We need a hollow-shaft precision reduction gear for the base axis of small industrial robots and for indexing tables. Our customers are robot builders who order from their own drawings, so figure on 400 a year. Its foot stays bolted down and its case turns, at 15 rpm. It must give 1,029 N m rated, 2,570 N m while speeding up and 4,900 N m in a rare emergency stop, and hold a 13,720 N thrust and a 2,450 N m tilting moment. I want 6,000 hours at rated load, under one arcminute of backlash, a ratio near 36, and at most 35 N m at the input when rated and 88 N m when speeding up. Keep it under 26 kg and 140 mm high.

It has to fit the host. The case needs a 250.5 h7 pilot and a top face with 16 M10 threads on a 233 mm circle, two more midway between neighbours on opposite sides, four M5, and room for a 215 x 2.4 O-ring. The foot takes a 106 mm spigot and nine M12 on 145 mm, in three groups. A 64 mm cable liner goes right through and screws to six M5 on 84 mm. The customer's pinion (20 teeth, module 1.75, shifted +0.5) stands 115.5 mm off the axis and works 34 to 42 mm above the case's top face. Above it the host has an 80 mm bore bearing, starting 43 mm over that face. The host also brings the motor and the top cover; we seal the foot against workshop dirt.

This is a middle-priced product: precision comes first, but nobody pays for showpieces. We're a general precision shop with machining, gear cutting, grinding, sheet cutting, printing and heat treatment, and we can buy castings, forgings, mouldings and standard parts. We have no form grinder.

The designer's answer:

**What reaches the gear teeth**

The foot is the fixed carrier and the case is the output. At a ratio near 36 the input turns at about 540 rpm. The 4,900 N m stop sets strength, 1,029 N m sets life, and one arcminute sets the kind of gear. At 100 mm radius an arcminute is only 0.03 mm.

**Getting under an arcminute around a cable hole**

1. **Cycloid last stage, spur gears first.** A toothed planetary last stage would have its ring at about 100 mm radius. With 0.04 mm taken off each mating tooth, its play is 0.08 / 100 rad, or 2.75 arcmin, which fails. In a cycloid stage many lobes bear at once, and play in the spur gears ahead of it is divided by the pin count.

2. **The hole sets the tooth counts.** The 64 mm liner runs in a 71 mm tube with an 80 mm journal. A module 1.75 sun needs 48 teeth, shifted +0.25, for its 80.5 mm roots to clear that journal. Planets of 33 teeth put the cranks at 1.75 x 81 / 2 = 70.875 mm radius. This stage speeds the cranks up, so a ratio of 36 needs about 52 pins: 52 x 33 / 48 = 35.75. Both tooth counts divide by three, so three equal planets mesh in the same phase.

3. **Throw of 1.5 mm, 8 mm pins on a 202 mm circle.** The lobe form needs throw x pins to stay below the pin circle's radius: 1.5 x 52 = 78 against 101. A 2 mm throw gives 104 and no usable lobe. Eight millimetres is the smallest groove our boring head finishes.

4. **Two discs, half a turn apart.** A single disc would push the cranks sideways with 1,029 / 0.078 = 13.2 kN at rated torque, adding 2.2 kN to each of six crank bearings. Two opposed discs leave only a couple over 14.1 mm, worth about 0.7 kN. Each disc is 14 mm thick and has 51 lobes. The lobes stand a quarter pitch off the crank bores, so one disc turned over serves as the other.

**Crank bearings between two larger bearings**

5. **Taper roller bearings 30202, 15 x 35.** They sit between the tube bearing's 50 mm radius and the main bearing's 91 mm. The next size, 40 mm outside, would leave 0.1 mm of iron at the main seat. A 6 mm spacer moves the upper bearing toward the overhung planet. At the emergency stop each bearing takes 4,900 / (6 x 0.0709) = 11.5 kN from torque and about 3.5 kN from the couple. That makes about 15 kN, over the 14.6 kN static rating.

6. **Roller cages 25 x 35 x 14 on the eccentrics.** The rollers run directly on hardened crank and disc, with no rings to add play. They are graded to 0.002 mm of play at most. With 10 mm rollers the life could fall to 4,500 h, and 6,000 h needs (6,000 / 4,500)^0.3 = 1.09 times their dynamic rating. Rollers 12 mm long give 1.2^(7/9) = 1.15 times, and set the discs' thickness. The cages are made to order in this width.

**One stiff frame through the swinging discs**

7. **Carrier with three cast pillars, closed by an end plate.** The pillars pass through 32 mm disc windows with about 1.5 mm to spare at full swing. Six M10 class 12.9 screws at 70 N m clamp about 35 kN each, so friction holds 6 x 35 x 0.15 x 71.5 = 2,250 N m. The plate passes on half the torque: 1,285 N m speeding up, 2,450 N m in a stop. Three 8 mm dowels take the excess.

8. **Two angular contact bearings, 182 x 214, back to back.** Their 40 degree contact lines meet the axis about 214 mm apart, so the tilting moment becomes 2,450 / 0.214 = 11.4 kN. The thrust is 13,720 / (52 x sin 40°) = 410 N a ball. Their outer rings also shut the pins in. A ground shim sets the preload.

9. **Ductile iron for case, carrier and plate.** Aluminium would save mass, but has less than half the stiffness, and the mass limit doesn't demand it.

**An input that lifts out**

10. **Tube and wheel.** The host's pinion and centre distance fix the wheel at 2 x 115.5 / 1.75 - 20 = 112 teeth, shifted -0.5. The wheel is shrunk on the tube with 0.06 mm of interference and backed by four 4 mm pins. The tube is a push fit in an 80 x 100 x 10 bearing; the host's upper bearing holds it down.

11. **Sealing and cables.** A 200 x 220 x 10 lip seal closes the foot and runs at 0.16 m/s. Cables stay inside the host's liner. There are no hoses or electrics.

**Making 400 a year without a form grinder**

- Case, carrier and end plate: sand cast, turned and milled. At this volume patterns pay and die tooling doesn't. Pillars get 1.5 degrees of draft.
- Carrier and end plate are bolted together for grinding the bearing seats, boring and grinding the crank seats in line and reaming the dowel holes. They stay a numbered pair.
- Pin grooves: drilled in the full belt, then jig-bored with a single point from the ground seat. The belt is opened afterwards.
- Discs: milled, carburised, then lobes and crank bores ground in one holding on a dividing head. This is slow and costly.
- Pins: headed from wire, hardened and centreless ground.
- Cranks and planets: turned and hobbed 16MnCr5, carburised; the crank's spline takes no case.
- Tube and wheel: 42CrMo4, hobbed, teeth induction hardened.
- Shims and crank washers: laser cut from hardened strip. Spacers: turned and carburised.
- Bought: bearings, roller cages, seal, screws, dowels and circlips.

**Assembly and service**

1. Measure grooves, lobes, bores and eccentrics, and choose pin and roller grades.
2. Press the lower crank cups and lower main bearing onto the carrier; lower the case over them.
3. Lay the pins in grease in their open grooves, then fit the first disc.
4. Lower the three crank sets, throws in phase, and add the second disc turned over.
5. Fit the upper main bearing, shim and end plate; drive the dowels, then tighten the screws.
6. Press the upper cups to preload while turning the cranks; fit graded shims and circlips.
7. Fit tube bearing, planets and lip seal, then lower in the centre gear.

For service the centre gear lifts out by hand, the dowels have M5 threads for pulling, and the outer rings stand 0.8 mm inside the belt for a puller.

**Check against the brief**

- Ratio near 36: met, 35.75.
- Backlash under 1 arcmin: to be tested. Lobes 0.27, grooves 0.07, rollers 0.10, splines 0.19 and spur teeth 0.18 make 0.81; crank cup seats can add 0.1. The sum leaves out groove position: 0.015 mm is 0.015 / 101 rad, or 0.5 arcmin, so the lobes' room must be worked out from measured grooves. The host's pinion is extra.
- 1,029 and 2,570 N m: treat as missed until the pin grooves are held closer. Crank bearings see about 7.9 kN at 2,570 N m, inside their static rating. Jig-bored grooves vary within a 0.03 mm zone, so some pins carry more than their share; I estimate up to 2,100 MPa on the worst at rated torque. Carburised gear flanks are allowed about 1,500 MPa for long life, so the zone must be narrowed until the worst pin keeps within that.
- 4,900 N m: missed, with about 15 kN against a static rating of 14.6 kN at the crank bearings. Such stops must stay rare. With its share unchanged, the worst pin would reach 2,100 x (4,900 / 1,029)^0.5 = 4,600 MPa, over the 4,000 MPa static limit for rollers; the narrower groove zone must cure that too. Before release the cranks need a wider taper bearing of the same 35 mm outside, rated clear of 15 kN static plus preload and the planet's side load, and a maker has to be found for it.
- 6,000 hours: treat as missed until a life test. With 12 mm discs and 10 mm rollers, estimates run from 4,500 h with elastic discs to 6,200 h with rigid ones. If the roller cages give the 4,500 h, their 12 mm rollers raise it to 4,500 x 1.15^(10/3) = 7,200 h. If the taper bearings give it, the slightly larger couple of 14 mm discs takes it down to about 4,300 h. The wider taper bearing must therefore also have (6,000 / 4,300)^0.3 = 1.11 times the dynamic rating of the 30202. It isn't in the model yet, which still has the 30202.
- Thrust and tilting moment: to be tested with the chosen main bearings.
- 15 rpm: to be tested for heating; the cranks turn at 780 rpm.
- Input of 35 and 88 N m: to be tested; both need 82% efficiency.
- Height under 140 mm: met, 130.5 mm.
- Mass under 26 kg: met. The pieces add up to about 24.3 kg.
- 64 mm liner: met, 3.5 mm clear all round in the tube.
- Host interfaces: met as drawn, with a 250.5 h7 pilot, 16 + 2 M10 on 233, four M5, a 220 x 2 mm O-ring seat, a 106 H7 foot bore, nine M12 on 145, six M5 on 84, the wheel at 34 to 42 mm and an 80 k6 journal from 43 mm.
- Foot seal against workshop dirt: to be tested; the seal has a single lip and no dust lip, so a type AS, which has one, must replace it before release. The flange's 7.5 mm lead-in cone must then be cut to under 2 mm, or the dust lip won't touch it, and the seal fitted over a sleeve.
- Middle price at 400 a year: not costed; disc grinding time and prices for the special bearings are missing.

A weak spot is the 1.4 mm wall between a crank circlip groove and the run-out groove of the main bearing seat; its stress under the crank bearings' thrust has yet to be worked out. Neither carrier half can be replaced alone.

design.py (build123d, millimetres) builds the pieces and their assembly, and ends with product, the parts list, where each made piece names the folder of its shop programs. Its other words: bodies: what moves as one, the first standing still; joins: how the copies of a body hold; joints: a tree, each at 0 in the pose drawn; loops: pins that close a linkage; couples: gears, screws, belts and cables; order: each copy with the way it comes from, and how far; show: about six seconds of the product at work; part_of: the larger machine; carries: the load of its use; yearly: how many are made in a year; spec: the ratings, loads, sizes and flows of such a product; tools: tool points with their payload; tolerances: datums, sizes and fits that matter, by piece. Part 1 of 2:

FILE: design.py
"""Hollow-shaft two-stage cycloidal reducer, 1,029 N m, with its centre gear; it lies on its output face."""
import math

from build123d import *


# Case
CASE_D = 250
CASE_PILOT_D = 250.5  # h7, a band at each end of the wall
CASE_H = 76.5
CASE_Z = 1.5  # the output flange stands this far out of the case
TOP_BAND_H = 12
FOOT_BAND_H = 13
O_RING_SEAT_D = 220  # takes the host's O-ring 215 x 2.4 round the upper bearing, squeezed 17%
O_RING_SEAT_H = 2
BOLT_CIRCLE = 233
BOLT_COUNT = 16
BOLT_D = 10  # M10
BOLT_DEPTH = 18
JACK_D = 5  # M5
JACK_DEPTH = 10
BOLT_STEP = 360 / BOLT_COUNT
BOLT_ANGLES = sorted([k * BOLT_STEP for k in range(BOLT_COUNT)] + [4.5 * BOLT_STEP, 12.5 * BOLT_STEP])
JACK_ANGLES = [2.5 * BOLT_STEP + 90 * k for k in range(4)]
BELT_D = 202.6  # the belt that carries the pins; its grooves are open, and the outer rings stand in from it for a puller

# Cycloid stage
PINS = 52
LOBES = PINS - 1
PIN_CIRCLE = 202
PIN_D = 8  # the least that a boring head finishes; graded in steps of 0.002 to the measured grooves
GROOVE_D = PIN_D + 0.004
GROOVE_CIRCLE = PIN_CIRCLE + PIN_D - GROOVE_D  # each pin lies on its groove's floor
GROOVE_ANGLES = [360 * k / PINS for k in range(PINS)]
PIN_END_PLAY = 0.1
THROW = 1.5
# The lobes are ground after hardening, to the measured ring of pins: 0.014 of room at tip and root, 0.003 on the flanks.
# Backlash at the output, in arcmin: lobes 0.27, grooves 0.07, crank rollers 0.10, splines 0.19, sun and planets 0.18; 0.8 in all, rated under 1.
LOBE_SHIFT = 0.03
LOBE_OFFSET = -0.016
LOBE_PHASE = 90 / LOBES  # a quarter pitch off a crank bore: one disc, turned over, serves as the other
DISC_T = 14  # takes rollers long enough for the life
DISC_PLAY = 0.1
DISC_BORE = 94
BELT_H = 2 * DISC_T + 3 * DISC_PLAY
PIN_L = BELT_H - 2 * PIN_END_PLAY

# Spur stages
MODULE = 1.75
PRESSURE_ANGLE = 20
BACKLASH = 0.04  # off each tooth as hardened
TOOTH_GROWTH = 0.02  # hardening thickens a tooth by this, and it is cut as much thinner
TOOTH_CHAMFER = 0.3
ROOT_FILLET = 0.5
WHEEL_TEETH, WHEEL_SHIFT = 112, -0.5  # the host's pinion is shifted +0.5: with 20 teeth it stands 115.5 off the axis, at a contact ratio of 1.6
PLANET_TEETH, PLANET_SHIFT = 33, -0.25
SUN_TEETH, SUN_SHIFT = 48, 0.25  # its roots clear the journal
CRANKS = 3
CRANK_R = MODULE * (SUN_TEETH + PLANET_TEETH) / 2
CRANK_ANGLES = [360 / CRANKS * k for k in range(CRANKS)]
RATIO = PINS * PLANET_TEETH / SUN_TEETH  # 35.75 with the carrier held; 36.75 with the case held

# Main bearings: angular contact, 40 degrees, back to back
MAIN_BORE = 182
MAIN_OD = 214
MAIN_OUTER_W = 18
MAIN_INNER_W = 19.5
MAIN_OUTER_LIP_D = 209.2
MAIN_OUTER_SHOULDER_D = 201  # keeps the pins in
MAIN_INNER_SHOULDER_D = 194.5
MAIN_INNER_LIP_D = 188.8  # guides the disc
MAIN_PITCH_D = 199
MAIN_BALL_D = 10
MAIN_BALL_Z = 9.5
MAIN_BALLS = 52
MAIN_CONTACT = 40
MAIN_GROOVE_R = 5.2
CAGE_BORE, CAGE_OD, CAGE_H = 197, 207, 17
MAIN_SHIM_BORE, MAIN_SHIM_T = MAIN_BORE + 0.3, 1.5  # graded to give the preload

# Lip seal
SEAL_D, SEAL_OD, SEAL_W = 200, 220, 10  # its lip runs at 0.2 m/s on ground iron
SEAL_NOSE_D, SEAL_NOSE_ANGLE = 193, 25  # lead-in for the lip, DIN 3760
SEAL_NOSE_H = (SEAL_D - SEAL_NOSE_D) / 2 / math.tan(math.radians(SEAL_NOSE_ANGLE))
SEAL_MOUTH_D, SEAL_MOUTH_H = 221, 1.5  # lead-in for its rubber rim

# Heights above the output face
CASE_TOP = CASE_Z + CASE_H
BELT_TOP = CASE_TOP - MAIN_OUTER_W
BELT_Z = BELT_TOP - BELT_H
SEAL_Z = CASE_Z + 0.5
DISC_Z = BELT_Z + DISC_PLAY
PLATE_Z = BELT_TOP + 0.5
PLATE_TOP = CASE_TOP + 9
PLANET_TOP = CASE_TOP + 18
WHEEL_TOP = CASE_TOP + 42
TUBE_TOP = CASE_TOP + 52.5

# Output carrier
FLANGE_H = BELT_Z - MAIN_INNER_W
DECK_Z = BELT_Z - 2.2  # left as cast, like the sides of the pillars
CARRIER_BORE = 73
OUTPUT_PILOT_D, OUTPUT_PILOT_H = 106, 11  # H7
WELL_D, WELL_H = 101, 7.5  # grease room inside the pillars
OUTPUT_CIRCLE, OUTPUT_BOLT_D, OUTPUT_BOLT_DEPTH, OUTPUT_BOLT_STEP = 145, 12, 18, 20  # M12, three under each pillar
LINER_CIRCLE, LINER_SCREWS, LINER_SCREW_D, LINER_SCREW_DEPTH = 84, 6, 5, 6  # M5, for the host's cable liner
PILLAR_R, PILLAR_W, PILLAR_ARC, PILLAR_DRAFT, PILLAR_FILLET = 71, 26, 40, 1.5, 3
PILLAR_ANGLES = [a + 180 / CRANKS for a in CRANK_ANGLES]
WINDOW_W = PILLAR_W + 2 * THROW + 3
OUTPUT_ANGLES = [a + k * OUTPUT_BOLT_STEP for a in PILLAR_ANGLES for k in (-1, 0, 1)]

# End plate and its fastening
PLATE_D = 190
PLATE_H = PLATE_TOP - PLATE_Z
PLATE_RIM_Z = BELT_TOP + MAIN_INNER_W + MAIN_SHIM_T
PLATE_BORE = 96
SCREW_CIRCLE, SCREW_SPREAD = 143, 18
SCREW_ANGLES = [a + side * SCREW_SPREAD for a in PILLAR_ANGLES for side in (-1, 1)]
SCREW_D, SCREW_L, SCREW_HEAD_D, SCREW_HEAD_H, SCREW_KEY = 10, 35, 16, 10, 8  # ISO 4762, class 12.9, at 70 N m with anaerobic thread lock
SCREW_HOLE_D, COUNTERBORE_D, COUNTERBORE_H = 11, 17.5, 11
SCREW_DEPTH = 22
# Carrier and end plate are a matched pair: bolted up, they are bored and ground in line, reamed for the dowels, and numbered alike.
DOWEL_CIRCLE, DOWEL_D, DOWEL_L, DOWEL_DEPTH = 138, 8, 28, 14
DOWEL_THREAD_D, DOWEL_THREAD_DEPTH = 5, 8  # M5, to draw them
DOWEL_WELL_D, DOWEL_WELL_H = 9, 12  # the dowels drop in this far before they grip

# Crank sets
TAPER_BORE, TAPER_OD, TAPER_T, TAPER_CONE_W, TAPER_CUP_W = 15, 35, 11.75, 11, 10  # ISO 355, 30202
TAPER_ROLLERS, TAPER_ROLLER_D, TAPER_CORNER = 14, 4.7, 0.6
TAPER_CUP_ANGLE, TAPER_ROLLER_ANGLE, TAPER_APEX, TAPER_REACH = 13.13, 11.07, -58, 65.1
ECCENTRIC_D, ROLLER_D, ROLLERS, ROLLER_L, ROLLER_CAGE_W = 25, 5, 14, 12, 13.9  # made to order by a bearing maker
ROLLER_PLAY = 0.002  # across the bearing at most; the rollers are graded in steps of 0.001 to the measured bore and eccentric
DISC_CRANK_BORE = ECCENTRIC_D + 2 * ROLLER_D
WAIST_D, WAIST_W = 21, 1.5  # wheel relief between the eccentrics
WASHER_OD, WASHER_BORE, WASHER_T = 31, 15.2, 1.5
SPACER_T = 6  # sets the upper bearing toward the overhung planet, so that both bearings carry alike
CRANK_SHIM_OD, CRANK_SHIM_BORE, CRANK_SHIM_T = 34.8, 28, 1  # graded to give the preload
CUP_Z = BELT_Z - WASHER_T - TAPER_T
CUP_TOP = BELT_TOP + SPACER_T + TAPER_T
CUP_RELIEF_D, CUP_RELIEF_H = 29, 11  # grease room under the bearing
BORE_CLIP_GROOVE_D, BORE_CLIP_GROOVE_W, BORE_CLIP_T = 37, 1.6, 1.5  # DIN 472, 35
BORE_CLIP_LUG, BORE_CLIP_BACK, BORE_CLIP_HOLE, BORE_CLIP_GAP = 5.4, 3.4, 2.5, 6.8
BORE_CLIP_Z = CUP_TOP + CRANK_SHIM_T
BORE_GROOVE_Z = BORE_CLIP_Z + BORE_CLIP_T - BORE_CLIP_GROOVE_W  # the preload holds the circlip against the groove's upper wall
SHAFT_CLIP_GROOVE_D, SHAFT_CLIP_GROOVE_W, SHAFT_CLIP_T = 14.3, 1.1, 1  # DIN 471, 15
SHAFT_CLIP_LUG, SHAFT_CLIP_BACK, SHAFT_CLIP_HOLE, SHAFT_CLIP_GAP = 3.6, 2.2, 1.7, 3.5
SPLINE_TEETH = PLANET_TEETH // 3  # a planet is in time whichever way it goes on
SPLINE_MODULE, SPLINE_ANGLE, SPLINE_SHIFT = 1.25, 25, 0.2
SPLINE_D, SPLINE_BORE, SPLINE_PLAY = 14.95, 12.5, 0.02  # the play is that of the hardened planet; the crank's spline takes no case
SPLINE_END = 2.5  # spline beyond each face of the planet
CRANK_NECK_D, CRANK_NECK_FILLET = 11, 1  # the hob runs out over it
JOURNAL_TOP = BELT_TOP + SPACER_T + TAPER_CONE_W
CENTRE_HOLE_D, CENTRE_HOLE_ANGLE = 4, 60  # the journals are ground between centres
CENTRE_HOLE_H = CENTRE_HOLE_D / 2 / math.tan(math.radians(CENTRE_HOLE_ANGLE / 2))
CRANK_Z = CUP_Z + 0.5

# Planets
PLANET_W = 7
PLANET_Z = PLANET_TOP - PLANET_W
PLANET_HUB_D, PLANET_HUB_W = 43, 7.5

# Centre gear
WHEEL_W = 8
WHEEL_Z = WHEEL_TOP - WHEEL_W
WHEEL_RECESS_D, WHEEL_LAND_D, WHEEL_RECESS_H = 171.5, 98, 0.5
WHEEL_RECESS_R = 2
WHEEL_UNDERCUT_H = 2  # lightens the web from below
WHEEL_SEAT_D = 86
TUBE_BORE = 71
TUBE_BEARING_BORE = 80  # bearing 6816; its twin on the upper journal belongs to the host, and holds the centre gear upright and down
SHOULDER_Z = WHEEL_TOP + 1
COLLAR_D, COLLAR_H = 89, 2  # the wheel and the key pins stop on it
SUN_W = 9
TUBE_NECK_D, TUBE_NECK_FILLET = 78.4, 1
KEYS, KEY_D, KEY_L = 4, 4, 6  # DIN 6325 dowels in the seam between wheel and tube
KEY_MOUTH_D, KEY_MOUTH_H = 4.6, 0.5
KEY_DRILL_D, KEY_DEPTH = 3.85, WHEEL_W + 0.5  # blind, with a flat floor in the collar
TUBE_BEARING_OD, TUBE_BEARING_W, TUBE_BEARING_BALL_D, TUBE_BEARING_BALLS = 100, 10, 5, 33
TUBE_BEARING_PITCH_D = (TUBE_BEARING_BORE + TUBE_BEARING_OD) / 2
TUBE_Z = PLATE_TOP - TUBE_BEARING_W

# Fits
CASE_SEAT_D = MAIN_OD - 0.03  # N6
MAIN_SEAT_D = MAIN_BORE + 0.03  # m5
LOWER_JOURNAL_D = TUBE_BEARING_BORE - 0.01  # h6: the centre gear goes in and lifts out by hand
UPPER_JOURNAL_D = TUBE_BEARING_BORE + 0.01  # k6, for the host's bearing; ground with the wheel on
TUBE_BEARING_SEAT_D = TUBE_BEARING_OD + 0.01  # H7: the thin rings keep their own play
CUP_SEAT_D = TAPER_OD - 0.02  # N6 in carrier and end plate: play round a cup would be backlash at the output
CRANK_JOURNAL_D = TAPER_BORE + 0.015  # m6
TUBE_SEAT_D = WHEEL_SEAT_D + 0.06  # r6 in H6; the wheel is shrunk on at 150 C
DOWEL_OVER = 0.01  # m6
DOWEL_HOLE_D = DOWEL_D - 0.01  # N7, reamed through end plate and pillar together
KEY_HOLE_D = KEY_D - 0.01  # N7, drilled and reamed in the seam with the wheel on
CRANK_POSITION = 0.012  # the zone for the axes of cup seats, eccentrics and crank bores, which are ground
GROOVE_POSITION = 0.03  # and for the pin grooves, which are jig-bored

# Edges
EDGE = 0.5
LEAD = 1
MOUTH = 0.3  # at tapped and reamed holes
EDGE_BREAK = 0.3  # under the case's top band and at the rims of the wheel's lower recess
RELIEF_W, RELIEF_H = 1.1, 0.25  # run-out groove at a ground shoulder
PITCHES = {5: 0.8, 10: 1.5, 12: 1.75}
DRILL_POINT = 140

CARRIER_TURN = 86
CRANK_TURN = 8
WHEEL_TURN = 268.2
KEY_TURN = 265.5
BALL_TURN = -0.5
CASE_PINS_BACK = 11
CASE_TURN = (CRANK_TURN + LOBES * (CARRIER_TURN + LOBE_PHASE) - CASE_PINS_BACK * 360) / PINS
SUN_TURN = CARRIER_TURN - (CRANK_TURN + 180 / PLANET_TEETH - CARRIER_TURN - 180) * PLANET_TEETH / SUN_TEETH

UP = (Align.CENTER, Align.CENTER, Align.MIN)
DOWN = (Align.CENTER, Align.CENTER, Align.MAX)


def polar(radius, angle):
    return radius * math.cos(math.radians(angle)), radius * math.sin(math.radians(angle))


def on_circle(diameter, angles, z=0):
    return [(*polar(diameter / 2, angle), z) for angle in angles]


def half_section(*corners):
    """The section of a turned piece from its corners: (diameter, z), or (diameter, z, chamfer)."""
    with BuildSketch(Plane.XZ, mode=Mode.PRIVATE) as section:
        Polygon(*[(d / 2, z) for d, z, *_ in corners], align=None)
        for d, z, *size in corners:
            if size:
                chamfer(section.vertices().sort_by_distance((d / 2, z, 0))[0], size[0])
    return section.sketch


def circles(piece, diameter):
    """The round edges of that diameter, from the lowest up."""
    return piece.edges().filter_by(GeomType.CIRCLE).filter_by(lambda edge: abs(2 * edge.radius - diameter) < 0.01).sort_by(Axis.Z)


def relief(d, z, way, inside=False):
    """The corners of a run-out groove in the diameter d, from the shoulder at z, up (1) or down (-1)."""
    floor = d + 2 * RELIEF_H * (1 if inside else -1)
    return [(floor, z), (floor, z + way * RELIEF_W), (d, z + way * RELIEF_W)]


def drilled_depth(size, depth):
    """A tap's hole goes three pitches past its thread."""
    return depth + 3 * PITCHES[size]


def blind_hole(d, depth, core_d, core_depth):
    """A hole down from z = 0 with a chamfered mouth: d wide to depth, then the drill's hole and point."""
    point = core_d / 2 / math.tan(math.radians(DRILL_POINT / 2))
    with BuildPart(mode=Mode.PRIVATE) as hole:
        revolve(half_section((0, 0), (d + 2 * MOUTH, 0), (d, -MOUTH), (d, -depth), (core_d, -depth), (core_d, -core_depth), (0, -core_depth - point)), Axis.Z)
    return hole.part


def tapped_hole(size, depth):
    return blind_hole(size, depth, size - round(PITCHES[size] + 0.01, 1), drilled_depth(size, depth))


def key_hole():
    """A hole in the seam of wheel and tube; the wheel's top face is z = 0."""
    above, cone = SHOULDER_Z - WHEEL_TOP, KEY_MOUTH_H + (KEY_MOUTH_D - KEY_HOLE_D) / 2 / math.tan(math.radians(DRILL_POINT / 2))
    with BuildPart(mode=Mode.PRIVATE) as hole:
        revolve(half_section(
            (0, above), (KEY_MOUTH_D, above), (KEY_MOUTH_D, -KEY_MOUTH_H), (KEY_HOLE_D, -cone), (KEY_HOLE_D, -WHEEL_W),
            (KEY_DRILL_D, -WHEEL_W), (KEY_DRILL_D, -KEY_DEPTH), (0, -KEY_DEPTH)), Axis.Z)
    return hole.part


def tip_d(teeth, shift):
    return MODULE * (teeth + 2 + 2 * shift)


def root_d(teeth, shift, module=MODULE):
    return module * (teeth - 2.5 + 2 * shift)


def flank(module, teeth, shift, pressure_angle, thinning, inner_d, outer_d, points=5):
    """Radius and angle from the tooth's middle of points up an involute flank."""
    alpha = math.radians(pressure_angle)
    base_r = module * teeth / 2 * math.cos(alpha)
    half = (math.pi / 2 + 2 * shift * math.tan(alpha) - thinning / module) / teeth + math.tan(alpha) - alpha
    radii = [(inner_d + (outer_d - inner_d) * k / (points - 1)) / 2 for k in range(points)]
    rolls = [math.acos(min(base_r / r, 1)) for r in radii]
    return [(r, math.degrees(half - math.tan(roll) + roll)) for r, roll in zip(radii, rolls)]


def toothed(teeth, side):
    """A toothed outline with one tooth on +x."""
    (inner_r, foot), (outer_r, head) = side[0], side[-1]
    pitch = 360 / teeth
    with BuildSketch(mode=Mode.PRIVATE) as outline:
        with BuildLine():
            for middle in (k * pitch for k in range(teeth)):
                Spline(*[polar(r, middle - a) for r, a in side])
                CenterArc((0, 0), outer_r, middle - head, 2 * head)
                Spline(*[polar(r, middle + a) for r, a in side])
                CenterArc((0, 0), inner_r, middle + foot, pitch - 2 * foot)
        make_face()
    return outline.sketch


def tooth_gap(teeth, side, z, root_fillet=0):
    """The gap that follows the tooth on +x, at height z."""
    left, right = [polar(r, a) for r, a in side], [polar(r, 360 / teeth - a) for r, a in side]
    with BuildSketch(Plane.XY.offset(z), mode=Mode.PRIVATE) as gap:
        with BuildLine():
            Spline(*left)
            Line(left[-1], right[-1])
            Spline(*right)
            RadiusArc(right[0], left[0], side[0][0])
        make_face()
        if root_fillet:
            fillet(gap.vertices().sort_by_distance((0, 0, 0))[:2], root_fillet)
    return gap.sketch


def spur_flank(teeth, shift, back=0):
    """A flank of a spur gear from its root to past its tip, set back into the tooth."""
    return flank(MODULE, teeth, shift, PRESSURE_ANGLE, BACKLASH + 2 * back / math.cos(math.radians(PRESSURE_ANGLE)), root_d(teeth, shift) - 2 * back, tip_d(teeth, shift) + 0.4)


def chamfered_gap(teeth, shift, width, both=False):
    """One gap of a spur gear that lies on z = 0, chamfered all along its upper edge, or along both."""
    side, opened = (spur_flank(teeth, shift), ROOT_FILLET), (spur_flank(teeth, shift, 2 * TOOTH_CHAMFER), ROOT_FILLET + TOOTH_CHAMFER)
    lower = [(-TOOTH_CHAMFER, opened), (TOOTH_CHAMFER, side)] if both else [(-1, side)]
    upper = [(width - TOOTH_CHAMFER, side), (width + TOOTH_CHAMFER, opened)]
    with BuildPart(mode=Mode.PRIVATE) as gap:
        loft([tooth_gap(teeth, points, z, root) for z, (points, root) in lower + upper], ruled=True)
    return gap.part


def spline_flank(thinning, inner_d, outer_d, points=5):
    return flank(SPLINE_MODULE, SPLINE_TEETH, SPLINE_SHIFT, SPLINE_ANGLE, thinning, inner_d, outer_d, points)


def spline_groove(widening=0, points=5):
    """A flank of a groove in the planet's bore."""
    return spline_flank(-widening, SPLINE_BORE - 0.2, SPLINE_D + 0.3, points)


def lobe_point(lobe, out=0):
    """A point of the disc's outline, or out from it: the path of a pin's centre, offset by the pin's radius. Roots lie at whole numbers."""
    radius, pin = PIN_CIRCLE / 2 - LOBE_SHIFT, PIN_D / 2 + LOBE_OFFSET - out
    slow = LOBE_PHASE + 360 * lobe / LOBES
    fast = slow + 360 * lobe
    centre = Vector(polar(radius, slow)) - Vector(polar(THROW, fast))
    normal = (Vector(polar(radius, slow)) - Vector(polar(THROW * PINS, fast))).normalized()
    return centre - normal * pin


FLANK_STEPS = (0, 0.004, 0.012, 0.025, 0.04, 0.06, 0.08, 0.105, 0.135, 0.17, 0.21, 0.26, 0.32, 0.38, 0.44)
LOBE_STEPS = (*FLANK_STEPS, 0.5, *[1 - step for step in FLANK_STEPS[::-1]])


def lobed(z, out=0):
    """The disc's outline at height z."""
    with BuildSketch(Plane.XY.offset(z), mode=Mode.PRIVATE) as outline:
        with BuildLine():
            for lobe in range(LOBES):
                Spline(*[lobe_point(lobe + step, out) for step in LOBE_STEPS])
        make_face()
    return outline.sketch


def pillars(top):
    """The three pillars as cast, with draft and a fillet at the foot, from the deck up to top."""
    slope, half = math.tan(math.radians(PILLAR_DRAFT)), PILLAR_W / 2
    toe = half + PILLAR_FILLET * math.tan(math.radians(45 - PILLAR_DRAFT / 2))
    knee = DECK_Z + PILLAR_FILLET * (1 - math.sin(math.radians(PILLAR_DRAFT)))
    with BuildSketch(Plane.XZ, mode=Mode.PRIVATE) as side:
        with BuildLine():
            Polyline((toe, DECK_Z), (0, DECK_Z), (0, top), (half - slope * (top - DECK_Z), top), (half - slope * (knee - DECK_Z), knee))
            RadiusArc((half - slope * (knee - DECK_Z), knee), (toe, DECK_Z), -PILLAR_FILLET)
        make_face()
    outer, inner = Pos(PILLAR_R, 0) * side.sketch, Pos(PILLAR_R, 0) * Rot(0, 0, 180) * side.sketch
    with BuildPart(mode=Mode.PRIVATE) as pillar:
        revolve([*outer.faces(), *inner.faces()], Axis.Z, PILLAR_ARC)
        revolve(inner, Axis((PILLAR_R, 0, 0), (0, 0, 1)), 180)
        revolve(Rot(0, 0, PILLAR_ARC) * outer, Axis((*polar(PILLAR_R, PILLAR_ARC), 0), (0, 0, 1)), 180)
    with BuildPart(mode=Mode.PRIVATE) as three:
        with PolarLocations(0, CRANKS, PILLAR_ANGLES[0] - PILLAR_ARC / 2):
            add(pillar.part)
    return three.part


def make_case():
    """Stands on z = 0."""
    belt, belt_top, seal = BELT_Z - CASE_Z, BELT_TOP - CASE_Z, SEAL_Z + SEAL_W - CASE_Z
    step, band, run_out = (CASE_PILOT_D - CASE_D) / 2, CASE_H - TOP_BAND_H, CASE_D - 2 * RELIEF_H
    with BuildPart() as case:
        revolve(half_section(
            (SEAL_OD, SEAL_MOUTH_H), (SEAL_MOUTH_D, 0), (CASE_PILOT_D, 0, EDGE), (CASE_PILOT_D, FOOT_BAND_H), (CASE_D, FOOT_BAND_H + step),
            (CASE_D, band - RELIEF_W - RELIEF_H), (run_out, band - RELIEF_W), (run_out, band), (CASE_PILOT_D, band, EDGE_BREAK), (CASE_PILOT_D, CASE_H, EDGE),
            (O_RING_SEAT_D, CASE_H, MOUTH), (O_RING_SEAT_D, CASE_H - O_RING_SEAT_H), (CASE_SEAT_D, CASE_H - O_RING_SEAT_H, EDGE),
            *relief(CASE_SEAT_D, belt_top, 1, inside=True)[::-1], (BELT_D, belt_top), (BELT_D, belt), *relief(CASE_SEAT_D, belt, -1, inside=True),
            (CASE_SEAT_D, seal, EDGE), (SEAL_OD, seal)), Axis.Z)
        with Locations((0, 0, belt_top)), PolarLocations(GROOVE_CIRCLE / 2, PINS):  # pin grooves, jig-bored from the ground seat and not form-ground
            CounterSinkHole(GROOVE_D / 2, GROOVE_D / 2 + MOUTH, BELT_H, 90)
        bolt_hole, jack_hole = tapped_hole(BOLT_D, BOLT_DEPTH), tapped_hole(JACK_D, JACK_DEPTH)
        with Locations(*on_circle(BOLT_CIRCLE, BOLT_ANGLES, CASE_H)):
            add(bolt_hole, mode=Mode.SUBTRACT)
        with Locations(*on_circle(BOLT_CIRCLE, JACK_ANGLES, CASE_H)):
            add(jack_hole, mode=Mode.SUBTRACT)
    return case.part


def make_carrier():
    """The output flange with its three pillars"""
    well = DECK_Z - WELL_H
    with BuildPart() as carrier:
        revolve(half_section(
            (OUTPUT_PILOT_D, 0, EDGE), (SEAL_NOSE_D, 0), (SEAL_D, SEAL_NOSE_H), (SEAL_D, FLANGE_H, EDGE), *relief(MAIN_SEAT_D, FLANGE_H, 1), (MAIN_SEAT_D, DECK_Z, LEAD),
            (WELL_D, DECK_Z, EDGE), (WELL_D, well), (CARRIER_BORE, well, LEAD), (CARRIER_BORE, OUTPUT_PILOT_H, LEAD), (OUTPUT_PILOT_D, OUTPUT_PILOT_H)), Axis.Z)
        add(pillars(PLATE_Z))
        with Locations(*on_circle(2 * CRANK_R, CRANK_ANGLES, DECK_Z)):  # seats of the lower cups
            CounterSinkHole(CUP_SEAT_D / 2, CUP_SEAT_D / 2 + EDGE, DECK_Z - CUP_Z, 90)
            Cylinder(CUP_RELIEF_D / 2, DECK_Z - CUP_Z + CUP_RELIEF_H, align=DOWN, mode=Mode.SUBTRACT)
        screw_hole, dowel_hole = tapped_hole(SCREW_D, SCREW_DEPTH), blind_hole(DOWEL_HOLE_D, DOWEL_DEPTH + 1, DOWEL_D - 0.2, DOWEL_DEPTH + 2)
        with Locations(*on_circle(SCREW_CIRCLE, SCREW_ANGLES, PLATE_Z)):
            add(screw_hole, mode=Mode.SUBTRACT)
        with Locations(*on_circle(DOWEL_CIRCLE, PILLAR_ANGLES, PLATE_Z)):
            add(dowel_hole, mode=Mode.SUBTRACT)
        output_hole, liner_hole = tapped_hole(OUTPUT_BOLT_D, OUTPUT_BOLT_DEPTH), tapped_hole(LINER_SCREW_D, LINER_SCREW_DEPTH)
        with Locations(*on_circle(OUTPUT_CIRCLE, OUTPUT_ANGLES)):
            add(output_hole, rotation=(180, 0, 0), mode=Mode.SUBTRACT)
        with Locations((0, 0, OUTPUT_PILOT_H)), PolarLocations(LINER_CIRCLE / 2, LINER_SCREWS):
            add(liner_hole, rotation=(180, 0, 0), mode=Mode.SUBTRACT)
    return carrier.part


def make_end_plate():
    """Its underside, which lies on the pillars, is z = 0."""
    rim, seat = PLATE_RIM_Z - PLATE_Z, TUBE_Z - PLATE_Z
    with BuildPart() as plate:
        revolve(half_section(
            (PLATE_BORE, 0, EDGE), (MAIN_SEAT_D, 0, LEAD), *relief(MAIN_SEAT_D, rim, -1)[::-1], (PLATE_D, rim, MOUTH), (PLATE_D, PLATE_H, EDGE),
            (TUBE_BEARING_SEAT_D, PLATE_H, EDGE), (TUBE_BEARING_SEAT_D, seat), (PLATE_BORE, seat)), Axis.Z)
        with Locations(*on_circle(2 * CRANK_R, CRANK_ANGLES, PLATE_H)):  # seats of the upper cups
            CounterSinkHole(CUP_SEAT_D / 2, CUP_SEAT_D / 2 + EDGE, PLATE_H, 90)
        with Locations(*on_circle(2 * CRANK_R, CRANK_ANGLES, BORE_GROOVE_Z - PLATE_Z)):
            Cylinder(BORE_CLIP_GROOVE_D / 2, BORE_CLIP_GROOVE_W, align=UP, mode=Mode.SUBTRACT)
        with Locations(*on_circle(SCREW_CIRCLE, SCREW_ANGLES, PLATE_H)):
            CounterBoreHole(SCREW_HOLE_D / 2, COUNTERBORE_D / 2, COUNTERBORE_H, PLATE_H)
        well = blind_hole(DOWEL_WELL_D, DOWEL_WELL_H / 2, DOWEL_WELL_D, DOWEL_WELL_H)
        with Locations(*on_circle(DOWEL_CIRCLE, PILLAR_ANGLES, PLATE_H)):
            add(well, mode=Mode.SUBTRACT)
            Hole(DOWEL_HOLE_D / 2, PLATE_H)
    return plate.part


def make_cycloid_disc():
    """Lies about z = 0. The lobes have a lead-in for the pins on both faces"""
    half = DISC_T / 2
    with BuildPart() as disc:
        loft([lobed(-half, -MOUTH), lobed(MOUTH - half), lobed(half - MOUTH), lobed(half, -MOUTH)], ruled=True)
        with BuildSketch():
            Circle(DISC_BORE / 2)
            for angle in PILLAR_ANGLES:  # windows for the pillars
                with BuildLine(mode=Mode.PRIVATE) as middle:
                    CenterArc((0, 0), PILLAR_R, angle - PILLAR_ARC / 2, PILLAR_ARC)
                SlotArc(middle.wire(), WINDOW_W)
            with PolarLocations(CRANK_R, CRANKS):
                Circle(DISC_CRANK_BORE / 2)
        extrude(amount=half, both=True, mode=Mode.SUBTRACT)
        chamfer(circles(disc, DISC_CRANK_BORE), MOUTH)
    return disc.part


def make_ring_pin():
    with BuildPart() as pin:
        Cylinder(PIN_D / 2, PIN_L, align=UP)
        chamfer(circles(pin, PIN_D), MOUTH)
    return pin.part


def make_crankshaft():
    """Its lower end is z = 0; the lower eccentric points to +x"""
    low, high, journal = BELT_Z - CRANK_Z, BELT_TOP - CRANK_Z, JOURNAL_TOP - CRANK_Z
    planet, planet_top = PLANET_Z - CRANK_Z, PLANET_Z + PLANET_HUB_W - CRANK_Z
    spline, top = planet - SPLINE_END, planet_top + SPLINE_END
    width, ramp = (BELT_H - WAIST_W) / 2, (TAPER_BORE - CRANK_NECK_D) / 2
    with BuildPart() as crank:
        revolve(half_section(
            (0, CENTRE_HOLE_H), (CENTRE_HOLE_D, 0), (CRANK_JOURNAL_D, 0, EDGE), *relief(CRANK_JOURNAL_D, low, -1)[::-1], (WAIST_D, low), (WAIST_D, high),
            *relief(CRANK_JOURNAL_D, high, 1), (CRANK_JOURNAL_D, journal), (CRANK_NECK_D, journal + ramp), (CRANK_NECK_D, spline),
            (SPLINE_D, spline), (SPLINE_D, top, EDGE), (CENTRE_HOLE_D, top), (0, top - CENTRE_HOLE_H)), Axis.Z)
        fillet(circles(crank, CRANK_NECK_D)[-1], CRANK_NECK_FILLET)
        with Locations((THROW, 0, low), (-THROW, 0, high - width)):
            Cylinder(ECCENTRIC_D / 2, width, align=UP)
        rims = circles(crank, ECCENTRIC_D)
        chamfer([rims[0], rims[-1]], MOUTH)
        with BuildSketch(Plane.XY.offset(planet - SHAFT_CLIP_GROOVE_W), Plane.XY.offset(planet_top)):  # circlip grooves
            Circle(SPLINE_D)
            Circle(SHAFT_CLIP_GROOVE_D / 2, mode=Mode.SUBTRACT)
        extrude(amount=SHAFT_CLIP_GROOVE_W, mode=Mode.SUBTRACT)
        side = spline_flank(SPLINE_PLAY, root_d(SPLINE_TEETH, SPLINE_SHIFT, SPLINE_MODULE), SPLINE_D + 0.8)
        gap = extrude(tooth_gap(SPLINE_TEETH, side, spline - ramp), top - spline + ramp, dir=(0, 0, 1), mode=Mode.PRIVATE)
        with PolarLocations(0, SPLINE_TEETH):
            add(gap, mode=Mode.SUBTRACT)
    return crank.part


def make_planet_gear():
    """A tooth and a spline groove both lie on +x, which times it to the crank's throw."""
    tip = tip_d(PLANET_TEETH, PLANET_SHIFT)
    with BuildPart() as planet:
        revolve(half_section(
            (SPLINE_BORE, 0, MOUTH), (tip, 0, MOUTH), (tip, PLANET_W, MOUTH), (PLANET_HUB_D + 2 * (PLANET_HUB_W - PLANET_W), PLANET_W),
            (PLANET_HUB_D, PLANET_HUB_W), (SPLINE_BORE, PLANET_HUB_W, MOUTH)), Axis.Z)
        gap = chamfered_gap(PLANET_TEETH, PLANET_SHIFT, PLANET_W)
        with PolarLocations(0, PLANET_TEETH):
            add(gap, mode=Mode.SUBTRACT)
        extrude(toothed(SPLINE_TEETH, spline_groove()), PLANET_HUB_W, dir=(0, 0, 1), mode=Mode.SUBTRACT)
    return planet.part


def make_centre_tube():
    """The hollow shaft with the sun; its lower end is z = 0."""
    sun, wheel, shoulder, top = TUBE_BEARING_W, WHEEL_Z - TUBE_Z, SHOULDER_Z - TUBE_Z, TUBE_TOP - TUBE_Z
    tip = tip_d(SUN_TEETH, SUN_SHIFT)
    with BuildPart() as tube:
        revolve(half_section(
            (TUBE_BORE, 0, EDGE), (LOWER_JOURNAL_D, 0, EDGE), *relief(LOWER_JOURNAL_D, sun, -1)[::-1], (tip, sun, EDGE), (tip, sun + SUN_W), (TUBE_NECK_D, sun + SUN_W),
            (TUBE_NECK_D, wheel - COLLAR_H), (COLLAR_D, wheel - COLLAR_H), (COLLAR_D, wheel), (TUBE_SEAT_D, wheel), (TUBE_SEAT_D, shoulder, EDGE),
            *relief(UPPER_JOURNAL_D, shoulder, 1), (UPPER_JOURNAL_D, top, EDGE), (TUBE_BORE, top, MOUTH)), Axis.Z)
        fillet(circles(tube, TUBE_NECK_D), TUBE_NECK_FILLET)
        gap = extrude(tooth_gap(SUN_TEETH, spur_flank(SUN_TEETH, SUN_SHIFT), sun), SUN_W, dir=(0, 0, 1), mode=Mode.PRIVATE)
        with PolarLocations(0, SUN_TEETH):
            add(gap, mode=Mode.SUBTRACT)
        hole = key_hole()
        with Locations((0, 0, wheel + WHEEL_W)), PolarLocations(WHEEL_SEAT_D / 2, KEYS, KEY_TURN - SUN_TURN):
            add(hole, mode=Mode.SUBTRACT)
    return tube.part


def make_input_wheel():
    """The large wheel of the centre gear, which the host's pinion drives; it lies on z = 0."""
    tip = tip_d(WHEEL_TEETH, WHEEL_SHIFT)
    with BuildPart() as wheel:
        revolve(half_section((WHEEL_SEAT_D, 0, EDGE), (tip, 0, TOOTH_CHAMFER), (tip, WHEEL_W, EDGE), (WHEEL_SEAT_D, WHEEL_W, MOUTH)), Axis.Z)
        with BuildSketch(Plane.XZ):  # a recess in each face
            middle, width = (WHEEL_RECESS_D + WHEEL_LAND_D) / 4, (WHEEL_RECESS_D - WHEEL_LAND_D) / 2
            with Locations((middle, WHEEL_W - WHEEL_RECESS_H + WHEEL_W / 2), (middle, WHEEL_UNDERCUT_H - WHEEL_W / 2)):
                RectangleRounded(width, WHEEL_W, WHEEL_RECESS_R)
            with Locations((middle, 0)):  # breaks the rims of the lower one
                Trapezoid(width + 2 * EDGE_BREAK, 2 * EDGE_BREAK, 45, align=(Align.CENTER, Align.MIN))
        revolve(axis=Axis.Z, mode=Mode.SUBTRACT)
        hole = key_hole()
        with Locations((0, 0, WHEEL_W)), PolarLocations(WHEEL_SEAT_D / 2, KEYS, KEY_TURN - WHEEL_TURN):
            add(hole, mode=Mode.SUBTRACT)
        gap = chamfered_gap(WHEEL_TEETH, WHEEL_SHIFT, WHEEL_W, both=True)
        with PolarLocations(0, WHEEL_TEETH):
            add(gap, mode=Mode.SUBTRACT)
    return wheel.part


def flat_ring(bore, outside, thickness):
    with BuildPart() as ring:
        with BuildSketch():
            Circle(outside / 2)
            Circle(bore / 2, mode=Mode.SUBTRACT)
        extrude(amount=thickness)
    return ring.part


def make_crank_washer():
    return flat_ring(WASHER_BORE, WASHER_OD, WASHER_T)


def make_crank_spacer():
    return flat_ring(WASHER_BORE, WASHER_OD, SPACER_T)


def make_crank_shim():
    return flat_ring(CRANK_SHIM_BORE, CRANK_SHIM_OD, CRANK_SHIM_T)


def make_main_shim():
    return flat_ring(MAIN_SHIM_BORE, PLATE_D, MAIN_SHIM_T)


# Bought parts


def main_raceway(side):
    """The groove of the outer (1) or inner (-1) ring, which meets the ball on the contact line."""
    across, along = polar(side * (MAIN_GROOVE_R - MAIN_BALL_D / 2 - 0.01), MAIN_CONTACT)
    with BuildSketch(Plane.XZ, mode=Mode.PRIVATE) as groove:
        with Locations((MAIN_PITCH_D / 2 - across, MAIN_BALL_Z + along)):
            Circle(MAIN_GROOVE_R)
    return groove.sketch


def make_main_outer_ring():
    """z = 0 is the face toward the discs."""
    with BuildPart() as ring:
        revolve(half_section(
            (MAIN_OUTER_SHOULDER_D, 0), (MAIN_OD, 0, LEAD), (MAIN_OD, MAIN_OUTER_W, MOUTH), (MAIN_OUTER_LIP_D, MAIN_OUTER_W),
            (MAIN_OUTER_LIP_D, MAIN_BALL_Z), (MAIN_OUTER_SHOULDER_D, MAIN_BALL_Z)), Axis.Z)
        revolve(main_raceway(1), Axis.Z, mode=Mode.SUBTRACT)
    return ring.part


def make_main_inner_ring():
    with BuildPart() as ring:
        revolve(half_section(
            (MAIN_BORE, 0, EDGE), (MAIN_INNER_LIP_D, 0), (MAIN_INNER_LIP_D, MAIN_BALL_Z), (MAIN_INNER_SHOULDER_D, MAIN_BALL_Z),
            (MAIN_INNER_SHOULDER_D, MAIN_INNER_W, EDGE), (MAIN_BORE, MAIN_INNER_W, LEAD)), Axis.Z)
        revolve(main_raceway(-1), Axis.Z, mode=Mode.SUBTRACT)
    return ring.part


def make_main_balls():
    with BuildPart() as balls:
        with Locations((0, 0, MAIN_BALL_Z)), PolarLocations(MAIN_PITCH_D / 2, MAIN_BALLS):
            Sphere(MAIN_BALL_D / 2)
    return balls.part


def make_main_cage():
    foot_bore, foot_od, foot = MAIN_INNER_LIP_D + 2, MAIN_OUTER_SHOULDER_D - 1, 2 * MAIN_BALL_Z - CAGE_H
    low, high = MAIN_BALL_Z - MAIN_BALL_D / 3, MAIN_BALL_Z + MAIN_BALL_D / 3
    with BuildPart() as cage:
        revolve(half_section(
            (foot_bore, foot), (foot_od, foot), (foot_od, low), (CAGE_OD, high), (CAGE_OD, CAGE_H, EDGE), (CAGE_BORE, CAGE_H, EDGE),
            (CAGE_BORE, high), (foot_bore, low)), Axis.Z)
        with Locations((0, 0, MAIN_BALL_Z)), PolarLocations(MAIN_PITCH_D / 2, MAIN_BALLS):
            Cylinder(MAIN_BALL_D / 2 + 0.05, 1.2 * MAIN_BALL_D, rotation=(0, 90, 0), mode=Mode.SUBTRACT)
    return cage.part


def make_taper_cup():
    """Its back is z = 0."""
    slope = 2 * math.tan(math.radians(TAPER_CUP_ANGLE))
    with BuildPart() as cup:
        revolve(half_section(
            (0.08 - TAPER_APEX * slope, 0), (TAPER_OD, 0, TAPER_CORNER), (TAPER_OD, TAPER_CUP_W), (0.08 + (TAPER_CUP_W - TAPER_APEX) * slope, TAPER_CUP_W)), Axis.Z)
    return cup.part


def make_taper_cone():
    """Inner ring, rollers and cage; its back is z = TAPER_T."""
    taper = math.radians(TAPER_CUP_ANGLE - TAPER_ROLLER_ANGLE)
    slope, length = 2 * math.tan(math.radians(TAPER_ROLLER_ANGLE) - taper), 0.68 * TAPER_CONE_W
    front, low, high = TAPER_T - TAPER_CONE_W, TAPER_T - 0.87 * TAPER_CONE_W, TAPER_T - 0.19 * TAPER_CONE_W
    low_d, high_d = (low - TAPER_APEX) * slope + 0.1, (high - TAPER_APEX) * slope + 0.1
    cage_d, flare = (TAPER_BORE + TAPER_OD) / 2 + 0.4 * TAPER_ROLLER_D, 0.82 * TAPER_CONE_W * math.tan(math.radians(TAPER_ROLLER_ANGLE))
    small_rib, large_rib = low_d + 0.24 * TAPER_ROLLER_D, high_d + 0.7 * TAPER_ROLLER_D
    with BuildPart() as cone:
        revolve(half_section((cage_d - flare - 1, low - 0.7), (cage_d - flare, low - 0.7), (cage_d + flare, high + 0.7), (cage_d + flare - 1, high + 0.7)), Axis.Z)
        with Locations(*[Rot(0, 0, 360 * k / TAPER_ROLLERS) * Pos(0, 0, TAPER_APEX) * Rot(0, TAPER_ROLLER_ANGLE, 0) * Pos(0, 0, TAPER_REACH) for k in range(TAPER_ROLLERS)]):
            Cone((TAPER_REACH - length / 2) * math.tan(taper), (TAPER_REACH + length / 2) * math.tan(taper), length)
        revolve(half_section(
            (TAPER_BORE, front), (small_rib, front), (small_rib, low), (low_d, low), (high_d, high), (large_rib, high), (large_rib, TAPER_T),
            (TAPER_BORE, TAPER_T, TAPER_CORNER)), Axis.Z)
    return cone.part


def make_roller_cage():
    """Lies about z = 0."""
    pitch_r = (ECCENTRIC_D + ROLLER_D) / 2
    with BuildPart() as cage:
        Cylinder(pitch_r + 0.3 * ROLLER_D, ROLLER_CAGE_W)
        Cylinder(pitch_r - 0.3 * ROLLER_D, ROLLER_CAGE_W, mode=Mode.SUBTRACT)
        with PolarLocations(pitch_r, ROLLERS):
            Cylinder((ROLLER_D - ROLLER_PLAY / 2) / 2, ROLLER_L)
    return cage.part


def tube_bearing_ring(bore, outside):
    with BuildPart() as ring:
        revolve(half_section((bore, 0, EDGE), (outside, 0, EDGE), (outside, TUBE_BEARING_W, EDGE), (bore, TUBE_BEARING_W, EDGE)), Axis.Z)
        with Locations((0, 0, TUBE_BEARING_W / 2)):
            Torus(TUBE_BEARING_PITCH_D / 2, TUBE_BEARING_BALL_D / 2 + 0.02, mode=Mode.SUBTRACT)
    return ring.part


def make_tube_bearing_outer_ring():
    return tube_bearing_ring(TUBE_BEARING_PITCH_D + 0.6 * TUBE_BEARING_BALL_D, TUBE_BEARING_OD)


def make_tube_bearing_inner_ring():
    return tube_bearing_ring(TUBE_BEARING_BORE, TUBE_BEARING_PITCH_D - 0.6 * TUBE_BEARING_BALL_D)


def make_tube_bearing_balls():
    wall, middle = 0.35 * TUBE_BEARING_BALL_D, TUBE_BEARING_W / 2
    low, high = middle - 0.2 * TUBE_BEARING_BALL_D, middle + 0.6 * TUBE_BEARING_BALL_D
    with BuildPart() as balls:
        revolve(half_section((TUBE_BEARING_PITCH_D - wall, low), (TUBE_BEARING_PITCH_D + wall, low), (TUBE_BEARING_PITCH_D + wall, high), (TUBE_BEARING_PITCH_D - wall, high)), Axis.Z)
        with Locations((0, 0, middle)), PolarLocations(TUBE_BEARING_PITCH_D / 2, TUBE_BEARING_BALLS):
            Sphere(TUBE_BEARING_BALL_D / 2)
    return balls.part


def make_lip_seal():
    """DIN 3760 form A, as it sits on the flange; the air side is z = 0."""
    shell = [(0.93, 0), (1, 0.1), (1, 0.9), (0.93, 1), (0.76, 1), (0.72, 0.95), (0.72, 0.28)]
    lip = [(0.3, 0.28), (0.25, 0.42), (0.3, 0.56), (0.3, 0.76), (0.36, 0.8), (0.36, 0.88), (0.3, 0.95), (0.23, 0.95), (0, 0.72), (0.2, 0.28), (0.22, 0)]
    with BuildPart() as seal:
        revolve(half_section(*[(SEAL_D + across * (SEAL_OD - SEAL_D), along * SEAL_W) for across, along in shell + lip]), Axis.Z)
        with Locations((0, 0, 0.66 * SEAL_W)):
            Torus(SEAL_D / 2 + 0.17 * (SEAL_OD - SEAL_D), 0.07 * SEAL_W)  # garter spring
    return seal.part


def make_bore_circlip():
    outer = BORE_CLIP_GROOVE_D / 2
    reach, across = outer - BORE_CLIP_LUG + BORE_CLIP_HOLE, BORE_CLIP_GAP / 2 + BORE_CLIP_HOLE
    turn = math.asin(across / reach)
    with BuildPart() as clip:
        with BuildSketch():
            Circle(outer + BORE_CLIP_BACK)
            with Locations((0, -0.2 * BORE_CLIP_BACK)):
                Circle(outer - 0.8 * BORE_CLIP_BACK, mode=Mode.SUBTRACT)
            with Locations(Rot(0, 0, math.degrees(turn)) * Pos(-BORE_CLIP_GAP / 4, -outer)):
                Rectangle(2 * BORE_CLIP_HOLE + BORE_CLIP_GAP / 2, 2 * BORE_CLIP_LUG)
            mirror(about=Plane.YZ)
            Circle(outer, mode=Mode.INTERSECT)
            Rectangle(BORE_CLIP_GAP, 2 * outer, align=(Align.CENTER, Align.MAX), mode=Mode.SUBTRACT)
            with Locations(*[(side * across, -reach * math.cos(turn)) for side in (-1, 1)]):
                Circle(BORE_CLIP_HOLE / 2, mode=Mode.SUBTRACT)
        extrude(amount=BORE_CLIP_T)
    return clip.part


def make_shaft_circlip():
    inner, across = SHAFT_CLIP_GROOVE_D / 2, SHAFT_CLIP_GAP / 2 + SHAFT_CLIP_HOLE
    down = math.sqrt((inner + SHAFT_CLIP_LUG - SHAFT_CLIP_HOLE) ** 2 - across**2)
    with BuildPart() as clip:
        with BuildSketch():
            with Locations((0, 0.2 * SHAFT_CLIP_BACK)):
                Circle(inner + 0.8 * SHAFT_CLIP_BACK)
            with Locations((-across, -0.6 * inner), (across, -0.6 * inner)):
                Rectangle(2 * SHAFT_CLIP_HOLE, inner + SHAFT_CLIP_LUG, align=(Align.CENTER, Align.MAX))
            Circle(inner + SHAFT_CLIP_LUG, mode=Mode.INTERSECT)
            Circle(inner, mode=Mode.SUBTRACT)
            Rectangle(SHAFT_CLIP_GAP, inner + 2 * SHAFT_CLIP_LUG, align=(Align.CENTER, Align.MAX), mode=Mode.SUBTRACT)
            with Locations((-across, -down), (across, -down)):
                Circle(SHAFT_CLIP_HOLE / 2, mode=Mode.SUBTRACT)
        extrude(amount=SHAFT_CLIP_T)
    return clip.part


def make_carrier_screw():
    with BuildPart() as screw:
        revolve(half_section((0, -SCREW_L), (SCREW_D, -SCREW_L, LEAD), (SCREW_D, 0), (SCREW_HEAD_D, 0), (SCREW_HEAD_D, SCREW_HEAD_H, LEAD), (0, SCREW_HEAD_H)), Axis.Z)
        with BuildSketch(Plane.XY.offset(SCREW_HEAD_H)):
            RegularPolygon(SCREW_KEY / 2, 6, major_radius=False)
        extrude(amount=-SCREW_D / 2, mode=Mode.SUBTRACT)
    return screw.part


def dowel_pin(d, length):
    with BuildPart() as pin:
        revolve(half_section((0, 0), (0.9 * d, 0), (d, 0.2 * d), (d, length, 0.08 * d), (0, length)), Axis.Z)
    return pin.part


def make_carrier_dowel():
    pin, thread = dowel_pin(DOWEL_D + DOWEL_OVER, DOWEL_L), tapped_hole(DOWEL_THREAD_D, DOWEL_THREAD_DEPTH)
    with BuildPart() as dowel:
        add(pin)
        with Locations((0, 0, DOWEL_L)):
            add(thread, mode=Mode.SUBTRACT)
    return dowel.part


def make_key_pin():
    return dowel_pin(KEY_D + DOWEL_OVER, KEY_L)


def place(z, turn=0, at=(0, 0), over=False):
    """A place at height z, turned about the upright; over: upside down."""
    return Location((at[0], at[1], z), (0, 0, turn)) * Rot(180 if over else 0, 0, 0)


def in_carrier(diameter, angles):
    return [polar(diameter / 2, CARRIER_TURN + angle) for angle in angles]

CRANK_AXES = in_carrier(2 * CRANK_R, CRANK_ANGLES)
LOWER_THROW, UPPER_THROW = polar(THROW, CRANK_TURN), polar(-THROW, CRANK_TURN)
LOWER_ECCENTRICS = [(x + LOWER_THROW[0], y + LOWER_THROW[1]) for x, y in CRANK_AXES]
UPPER_ECCENTRICS = [(x + UPPER_THROW[0], y + UPPER_THROW[1]) for x, y in CRANK_AXES]
LOWER_DISC_Z = DISC_Z + DISC_T / 2
UPPER_DISC_Z = LOWER_DISC_Z + DISC_T + DISC_PLAY
MAIN_PLACES = [place(BELT_Z, over=True), place(BELT_TOP, BALL_TURN)]
TAPER_PLACES = [place(CUP_Z, 0, at) for at in CRANK_AXES] + [place(CUP_TOP, 0, at, over=True) for at in CRANK_AXES]

if __name__ == "__main__":
    cycloid_disc, ring_pin, crankshaft, planet_gear = make_cycloid_disc(), make_ring_pin(), make_crankshaft(), make_planet_gear()
    crank_washer, crank_spacer, crank_shim, roller_cage, taper_cup, taper_cone = make_crank_washer(), make_crank_spacer(), make_crank_shim(), make_roller_cage(), make_taper_cup(), make_taper_cone()
    main_outer_ring, main_inner_ring, main_balls, main_cage = make_main_outer_ring(), make_main_inner_ring(), make_main_balls(), make_main_cage()
    bore_circlip, shaft_circlip, carrier_screw, carrier_dowel, key_pin = make_bore_circlip(), make_shaft_circlip(), make_carrier_screw(), make_carrier_dowel(), make_key_pin()
    assembly = Compound(children=[
        place(0, CARRIER_TURN) * make_carrier(),  # Carrier-1
        place(PLATE_Z, CARRIER_TURN) * make_end_plate(),  # End plate-1
        place(CASE_Z, CASE_TURN) * make_case(),  # Case-1
        *[place(BELT_Z + PIN_END_PLAY, 0, polar(PIN_CIRCLE / 2, CASE_TURN + 360 * k / PINS)) * ring_pin for k in range(PINS)],  # Ring pin
        place(LOWER_DISC_Z, CARRIER_TURN, LOWER_THROW) * cycloid_disc,  # Cycloid disc-1
        place(UPPER_DISC_Z, CARRIER_TURN, UPPER_THROW, over=True) * cycloid_disc,  # Cycloid disc-2
        *[place(CRANK_Z, CRANK_TURN, at) * crankshaft for at in CRANK_AXES],  # Crankshaft
        *[place(PLANET_Z, CRANK_TURN, at) * planet_gear for at in CRANK_AXES],  # Planet gear
        *[place(BELT_Z - WASHER_T, 0, at) * crank_washer for at in CRANK_AXES],  # Crank washer
        *[place(BELT_TOP, 0, at) * crank_spacer for at in CRANK_AXES],  # Crank spacer
        *[place(CUP_TOP, 0, at) * crank_shim for at in CRANK_AXES],  # Crank shim
        place(PLATE_RIM_Z - MAIN_SHIM_T) * make_main_shim(),  # Main shim-1
        place(TUBE_Z, SUN_TURN) * make_centre_tube(),  # Centre tube-1
        place(WHEEL_Z, WHEEL_TURN) * make_input_wheel(),  # Input wheel-1
        *[place(WHEEL_TOP - KEY_DEPTH, 0, polar(WHEEL_SEAT_D / 2, KEY_TURN + 360 * k / KEYS)) * key_pin for k in range(KEYS)],  # Key pin
        *[spot * main_outer_ring for spot in MAIN_PLACES],  # Main bearing outer ring
        *[spot * main_inner_ring for spot in MAIN_PLACES],  # Main bearing inner ring
        *[spot * main_balls for spot in MAIN_PLACES],  # Main bearing balls
        *[spot * main_cage for spot in MAIN_PLACES],  # Main bearing cage
        *[spot * taper_cup for spot in TAPER_PLACES],  # Taper bearing cup
        *[spot * taper_cone for spot in TAPER_PLACES],  # Taper bearing cone
        *[place(z, 0, at) * roller_cage for z, row in ((LOWER_DISC_Z, LOWER_ECCENTRICS), (UPPER_DISC_Z, UPPER_ECCENTRICS)) for at in row],  # Roller cage
        place(TUBE_Z) * make_tube_bearing_outer_ring(),  # Tube bearing outer ring-1
        place(TUBE_Z) * make_tube_bearing_inner_ring(),  # Tube bearing inner ring-1
        place(TUBE_Z) * make_tube_bearing_balls(),  # Tube bearing balls-1
        place(SEAL_Z) * make_lip_seal(),  # Lip seal-1
        *[place(BORE_CLIP_Z, 0, at) * bore_circlip for at in CRANK_AXES],  # Bore circlip
        *[place(z, CRANK_TURN, at) * shaft_circlip for z in (PLANET_Z - SHAFT_CLIP_T, PLANET_Z + PLANET_HUB_W) for at in CRANK_AXES],  # Shaft circlip
        *[place(PLATE_TOP - COUNTERBORE_H, 0, at) * carrier_screw for at in in_carrier(SCREW_CIRCLE, SCREW_ANGLES)],  # Carrier screw
        *[place(PLATE_Z - DOWEL_DEPTH, 0, at) * carrier_dowel for at in in_carrier(DOWEL_CIRCLE, PILLAR_ANGLES)],  # Carrier dowel
    ])


def copies(name, *numbers):
    return [f"{name}-{n}" for n in numbers]


def main_bearing(n):
    return [f"Main bearing {part}-{n}" for part in ("outer ring", "inner ring", "balls", "cage")]


def hinge(name, on, moves, at, z):
    return {"name": name, "type": "hinge", "on": on, "moves": moves, "at": [at[0], at[1], z], "axis": [0, 0, 1]}


def in_position(d, axes, zone=CRANK_POSITION, **more):
    return [{"at": list(at), "d": d, "position": zone, **more} for at in axes]


def from_above(names, travel):
    return {"put": names, "from": [0, 0, 1], "travel": travel}


def from_below(names, travel):
    return {"put": names, "from": [0, 0, -1], "travel": travel}


SETS = range(1, CRANKS + 1)  # of a crank's paired parts, n is the lower and n + CRANKS the upper
UPPER = range(CRANKS + 1, 2 * CRANKS + 1)
RING_PINS = copies("Ring pin", *range(1, PINS + 1))
KEY_PINS = copies("Key pin", *range(1, KEYS + 1))
MAIN_BEARING = "angular contact ball bearing 182 x 214 x 18/19.5, 40 degrees, 52 balls"
TAPER_BEARING = "taper roller bearing 30202, 15 x 35 x 11.75"
TUBE_BEARING = "thin section bearing 80 x 100 x 10, radial, 15 kN"
BEARING_STEEL = {"material": "bearing steel 100Cr6", "finish": "ground steel"}
CLIP_STEEL = {"material": "spring steel", "finish": "blackened spring steel", "flexible": True}
GEAR_STEEL = "case-hardening steel 16MnCr5"

# No motor, brake, encoder or cable is sold with the reducer: the host's pinion drives the input wheel, and its cables pass through the bore.
product = {
    "name": "Hollow-shaft cycloidal reducer",
    "yearly": 400,
    "part_of": "industrial robot's base axis",
    "pieces": {
        "Carrier": {"folder": "carrier", "material": "ductile iron", "finish": "bright steel"},
        "End plate": {"folder": "end_plate", "material": "ductile iron", "finish": "bright steel"},
        "Case": {"folder": "case", "material": "ductile iron", "finish": "bright steel"},
        "Ring pin": {"folder": "ring_pin", **BEARING_STEEL},
        "Cycloid disc": {"folder": "cycloid_disc", "material": GEAR_STEEL, "finish": "ground steel"},
        "Crankshaft": {"folder": "crankshaft", "material": GEAR_STEEL, "finish": "ground steel"},
        "Planet gear": {"folder": "planet_gear", "material": GEAR_STEEL, "finish": "steel"},
        "Crank washer": {"folder": "crank_washer", "material": "spring steel", "finish": "bright steel"},
        "Crank spacer": {"folder": "crank_spacer", "material": GEAR_STEEL, "finish": "ground steel"},
        "Crank shim": {"folder": "crank_shim", "material": "spring steel", "finish": "ground steel"},
        "Main shim": {"folder": "main_shim", "material": "spring steel", "finish": "ground steel"},
        "Centre tube": {"folder": "centre_tube", "material": "alloy steel 42CrMo4", "finish": "ground steel"},
        "Input wheel": {"folder": "input_wheel", "material": "alloy steel 42CrMo4", "finish": "bright steel"},
        "Key pin": {"bought": "hardened dowel pin 4 m6 x 6, steel, DIN 6325", "material": "hardened steel, 60 HRC", "finish": "blackened steel", "grams": 0.6},
        "Main bearing outer ring": {"bought": MAIN_BEARING, **BEARING_STEEL, "grams": 345},
        "Main bearing inner ring": {"bought": MAIN_BEARING, **BEARING_STEEL, "grams": 392},
        "Main bearing balls": {"bought": MAIN_BEARING, **BEARING_STEEL, "grams": 213},
        "Main bearing cage": {"bought": MAIN_BEARING, "material": "PA6-GF30", "finish": "#3a2018 plastic", "grams": 34},
        "Taper bearing cup": {"bought": TAPER_BEARING, **BEARING_STEEL, "grams": 16},
        "Taper bearing cone": {"bought": TAPER_BEARING, **BEARING_STEEL, "grams": 34},
        "Roller cage": {"bought": "needle roller and cage bearing K 25 x 35 x 14, rollers graded", **BEARING_STEEL, "grams": 33},
        "Tube bearing outer ring": {"bought": TUBE_BEARING, **BEARING_STEEL, "grams": 70},
        "Tube bearing inner ring": {"bought": TUBE_BEARING, **BEARING_STEEL, "grams": 63},
        "Tube bearing balls": {"bought": TUBE_BEARING, "material": "steel balls in a brass cage", "finish": "brass", "grams": 19},
        "Lip seal": {"bought": "rotary shaft seal 200 x 220 x 10, type A, nbr", "material": "rubber NBR", "finish": "black rubber", "grams": 130},
        "Bore circlip": {"bought": "bore circlip DIN 472 35 x 1.5, groove 37 x 1.6", **CLIP_STEEL, "grams": 3.3},
        "Shaft circlip": {"bought": "shaft circlip DIN 471 15 x 1, groove 14.3 x 1.1", **CLIP_STEEL, "grams": 0.7},
        "Carrier screw": {"bought": "ISO4762 M10x35", "finish": "blackened steel"},
        "Carrier dowel": {"bought": "hardened dowel pin 8 m6 x 28 with M5 extraction thread, steel, ISO 8735", "material": "hardened steel, 60 HRC", "finish": "ground steel", "grams": 9.6},
    },
    # Ring pins also spin in their grooves, and balls, rollers and cages go round at their own speeds
    "bodies": {
        "carrier": ["Carrier-1", "End plate-1"],
        "case": ["Case-1", "Lip seal-1", *copies("Main bearing outer ring", 1, 2), *RING_PINS],
        "centre gear": ["Centre tube-1", "Input wheel-1", "Tube bearing inner ring-1", *KEY_PINS],
        **{f"crank {n}": [f"Crankshaft-{n}", f"Planet gear-{n}", f"Crank washer-{n}", f"Crank spacer-{n}", *[f"{name}-{k}" for name in ("Taper bearing cone", "Roller cage", "Shaft circlip") for k in (n, n + CRANKS)]] for n in SETS},
        "lower disc": ["Cycloid disc-1"],
        "upper disc": ["Cycloid disc-2"],
    },
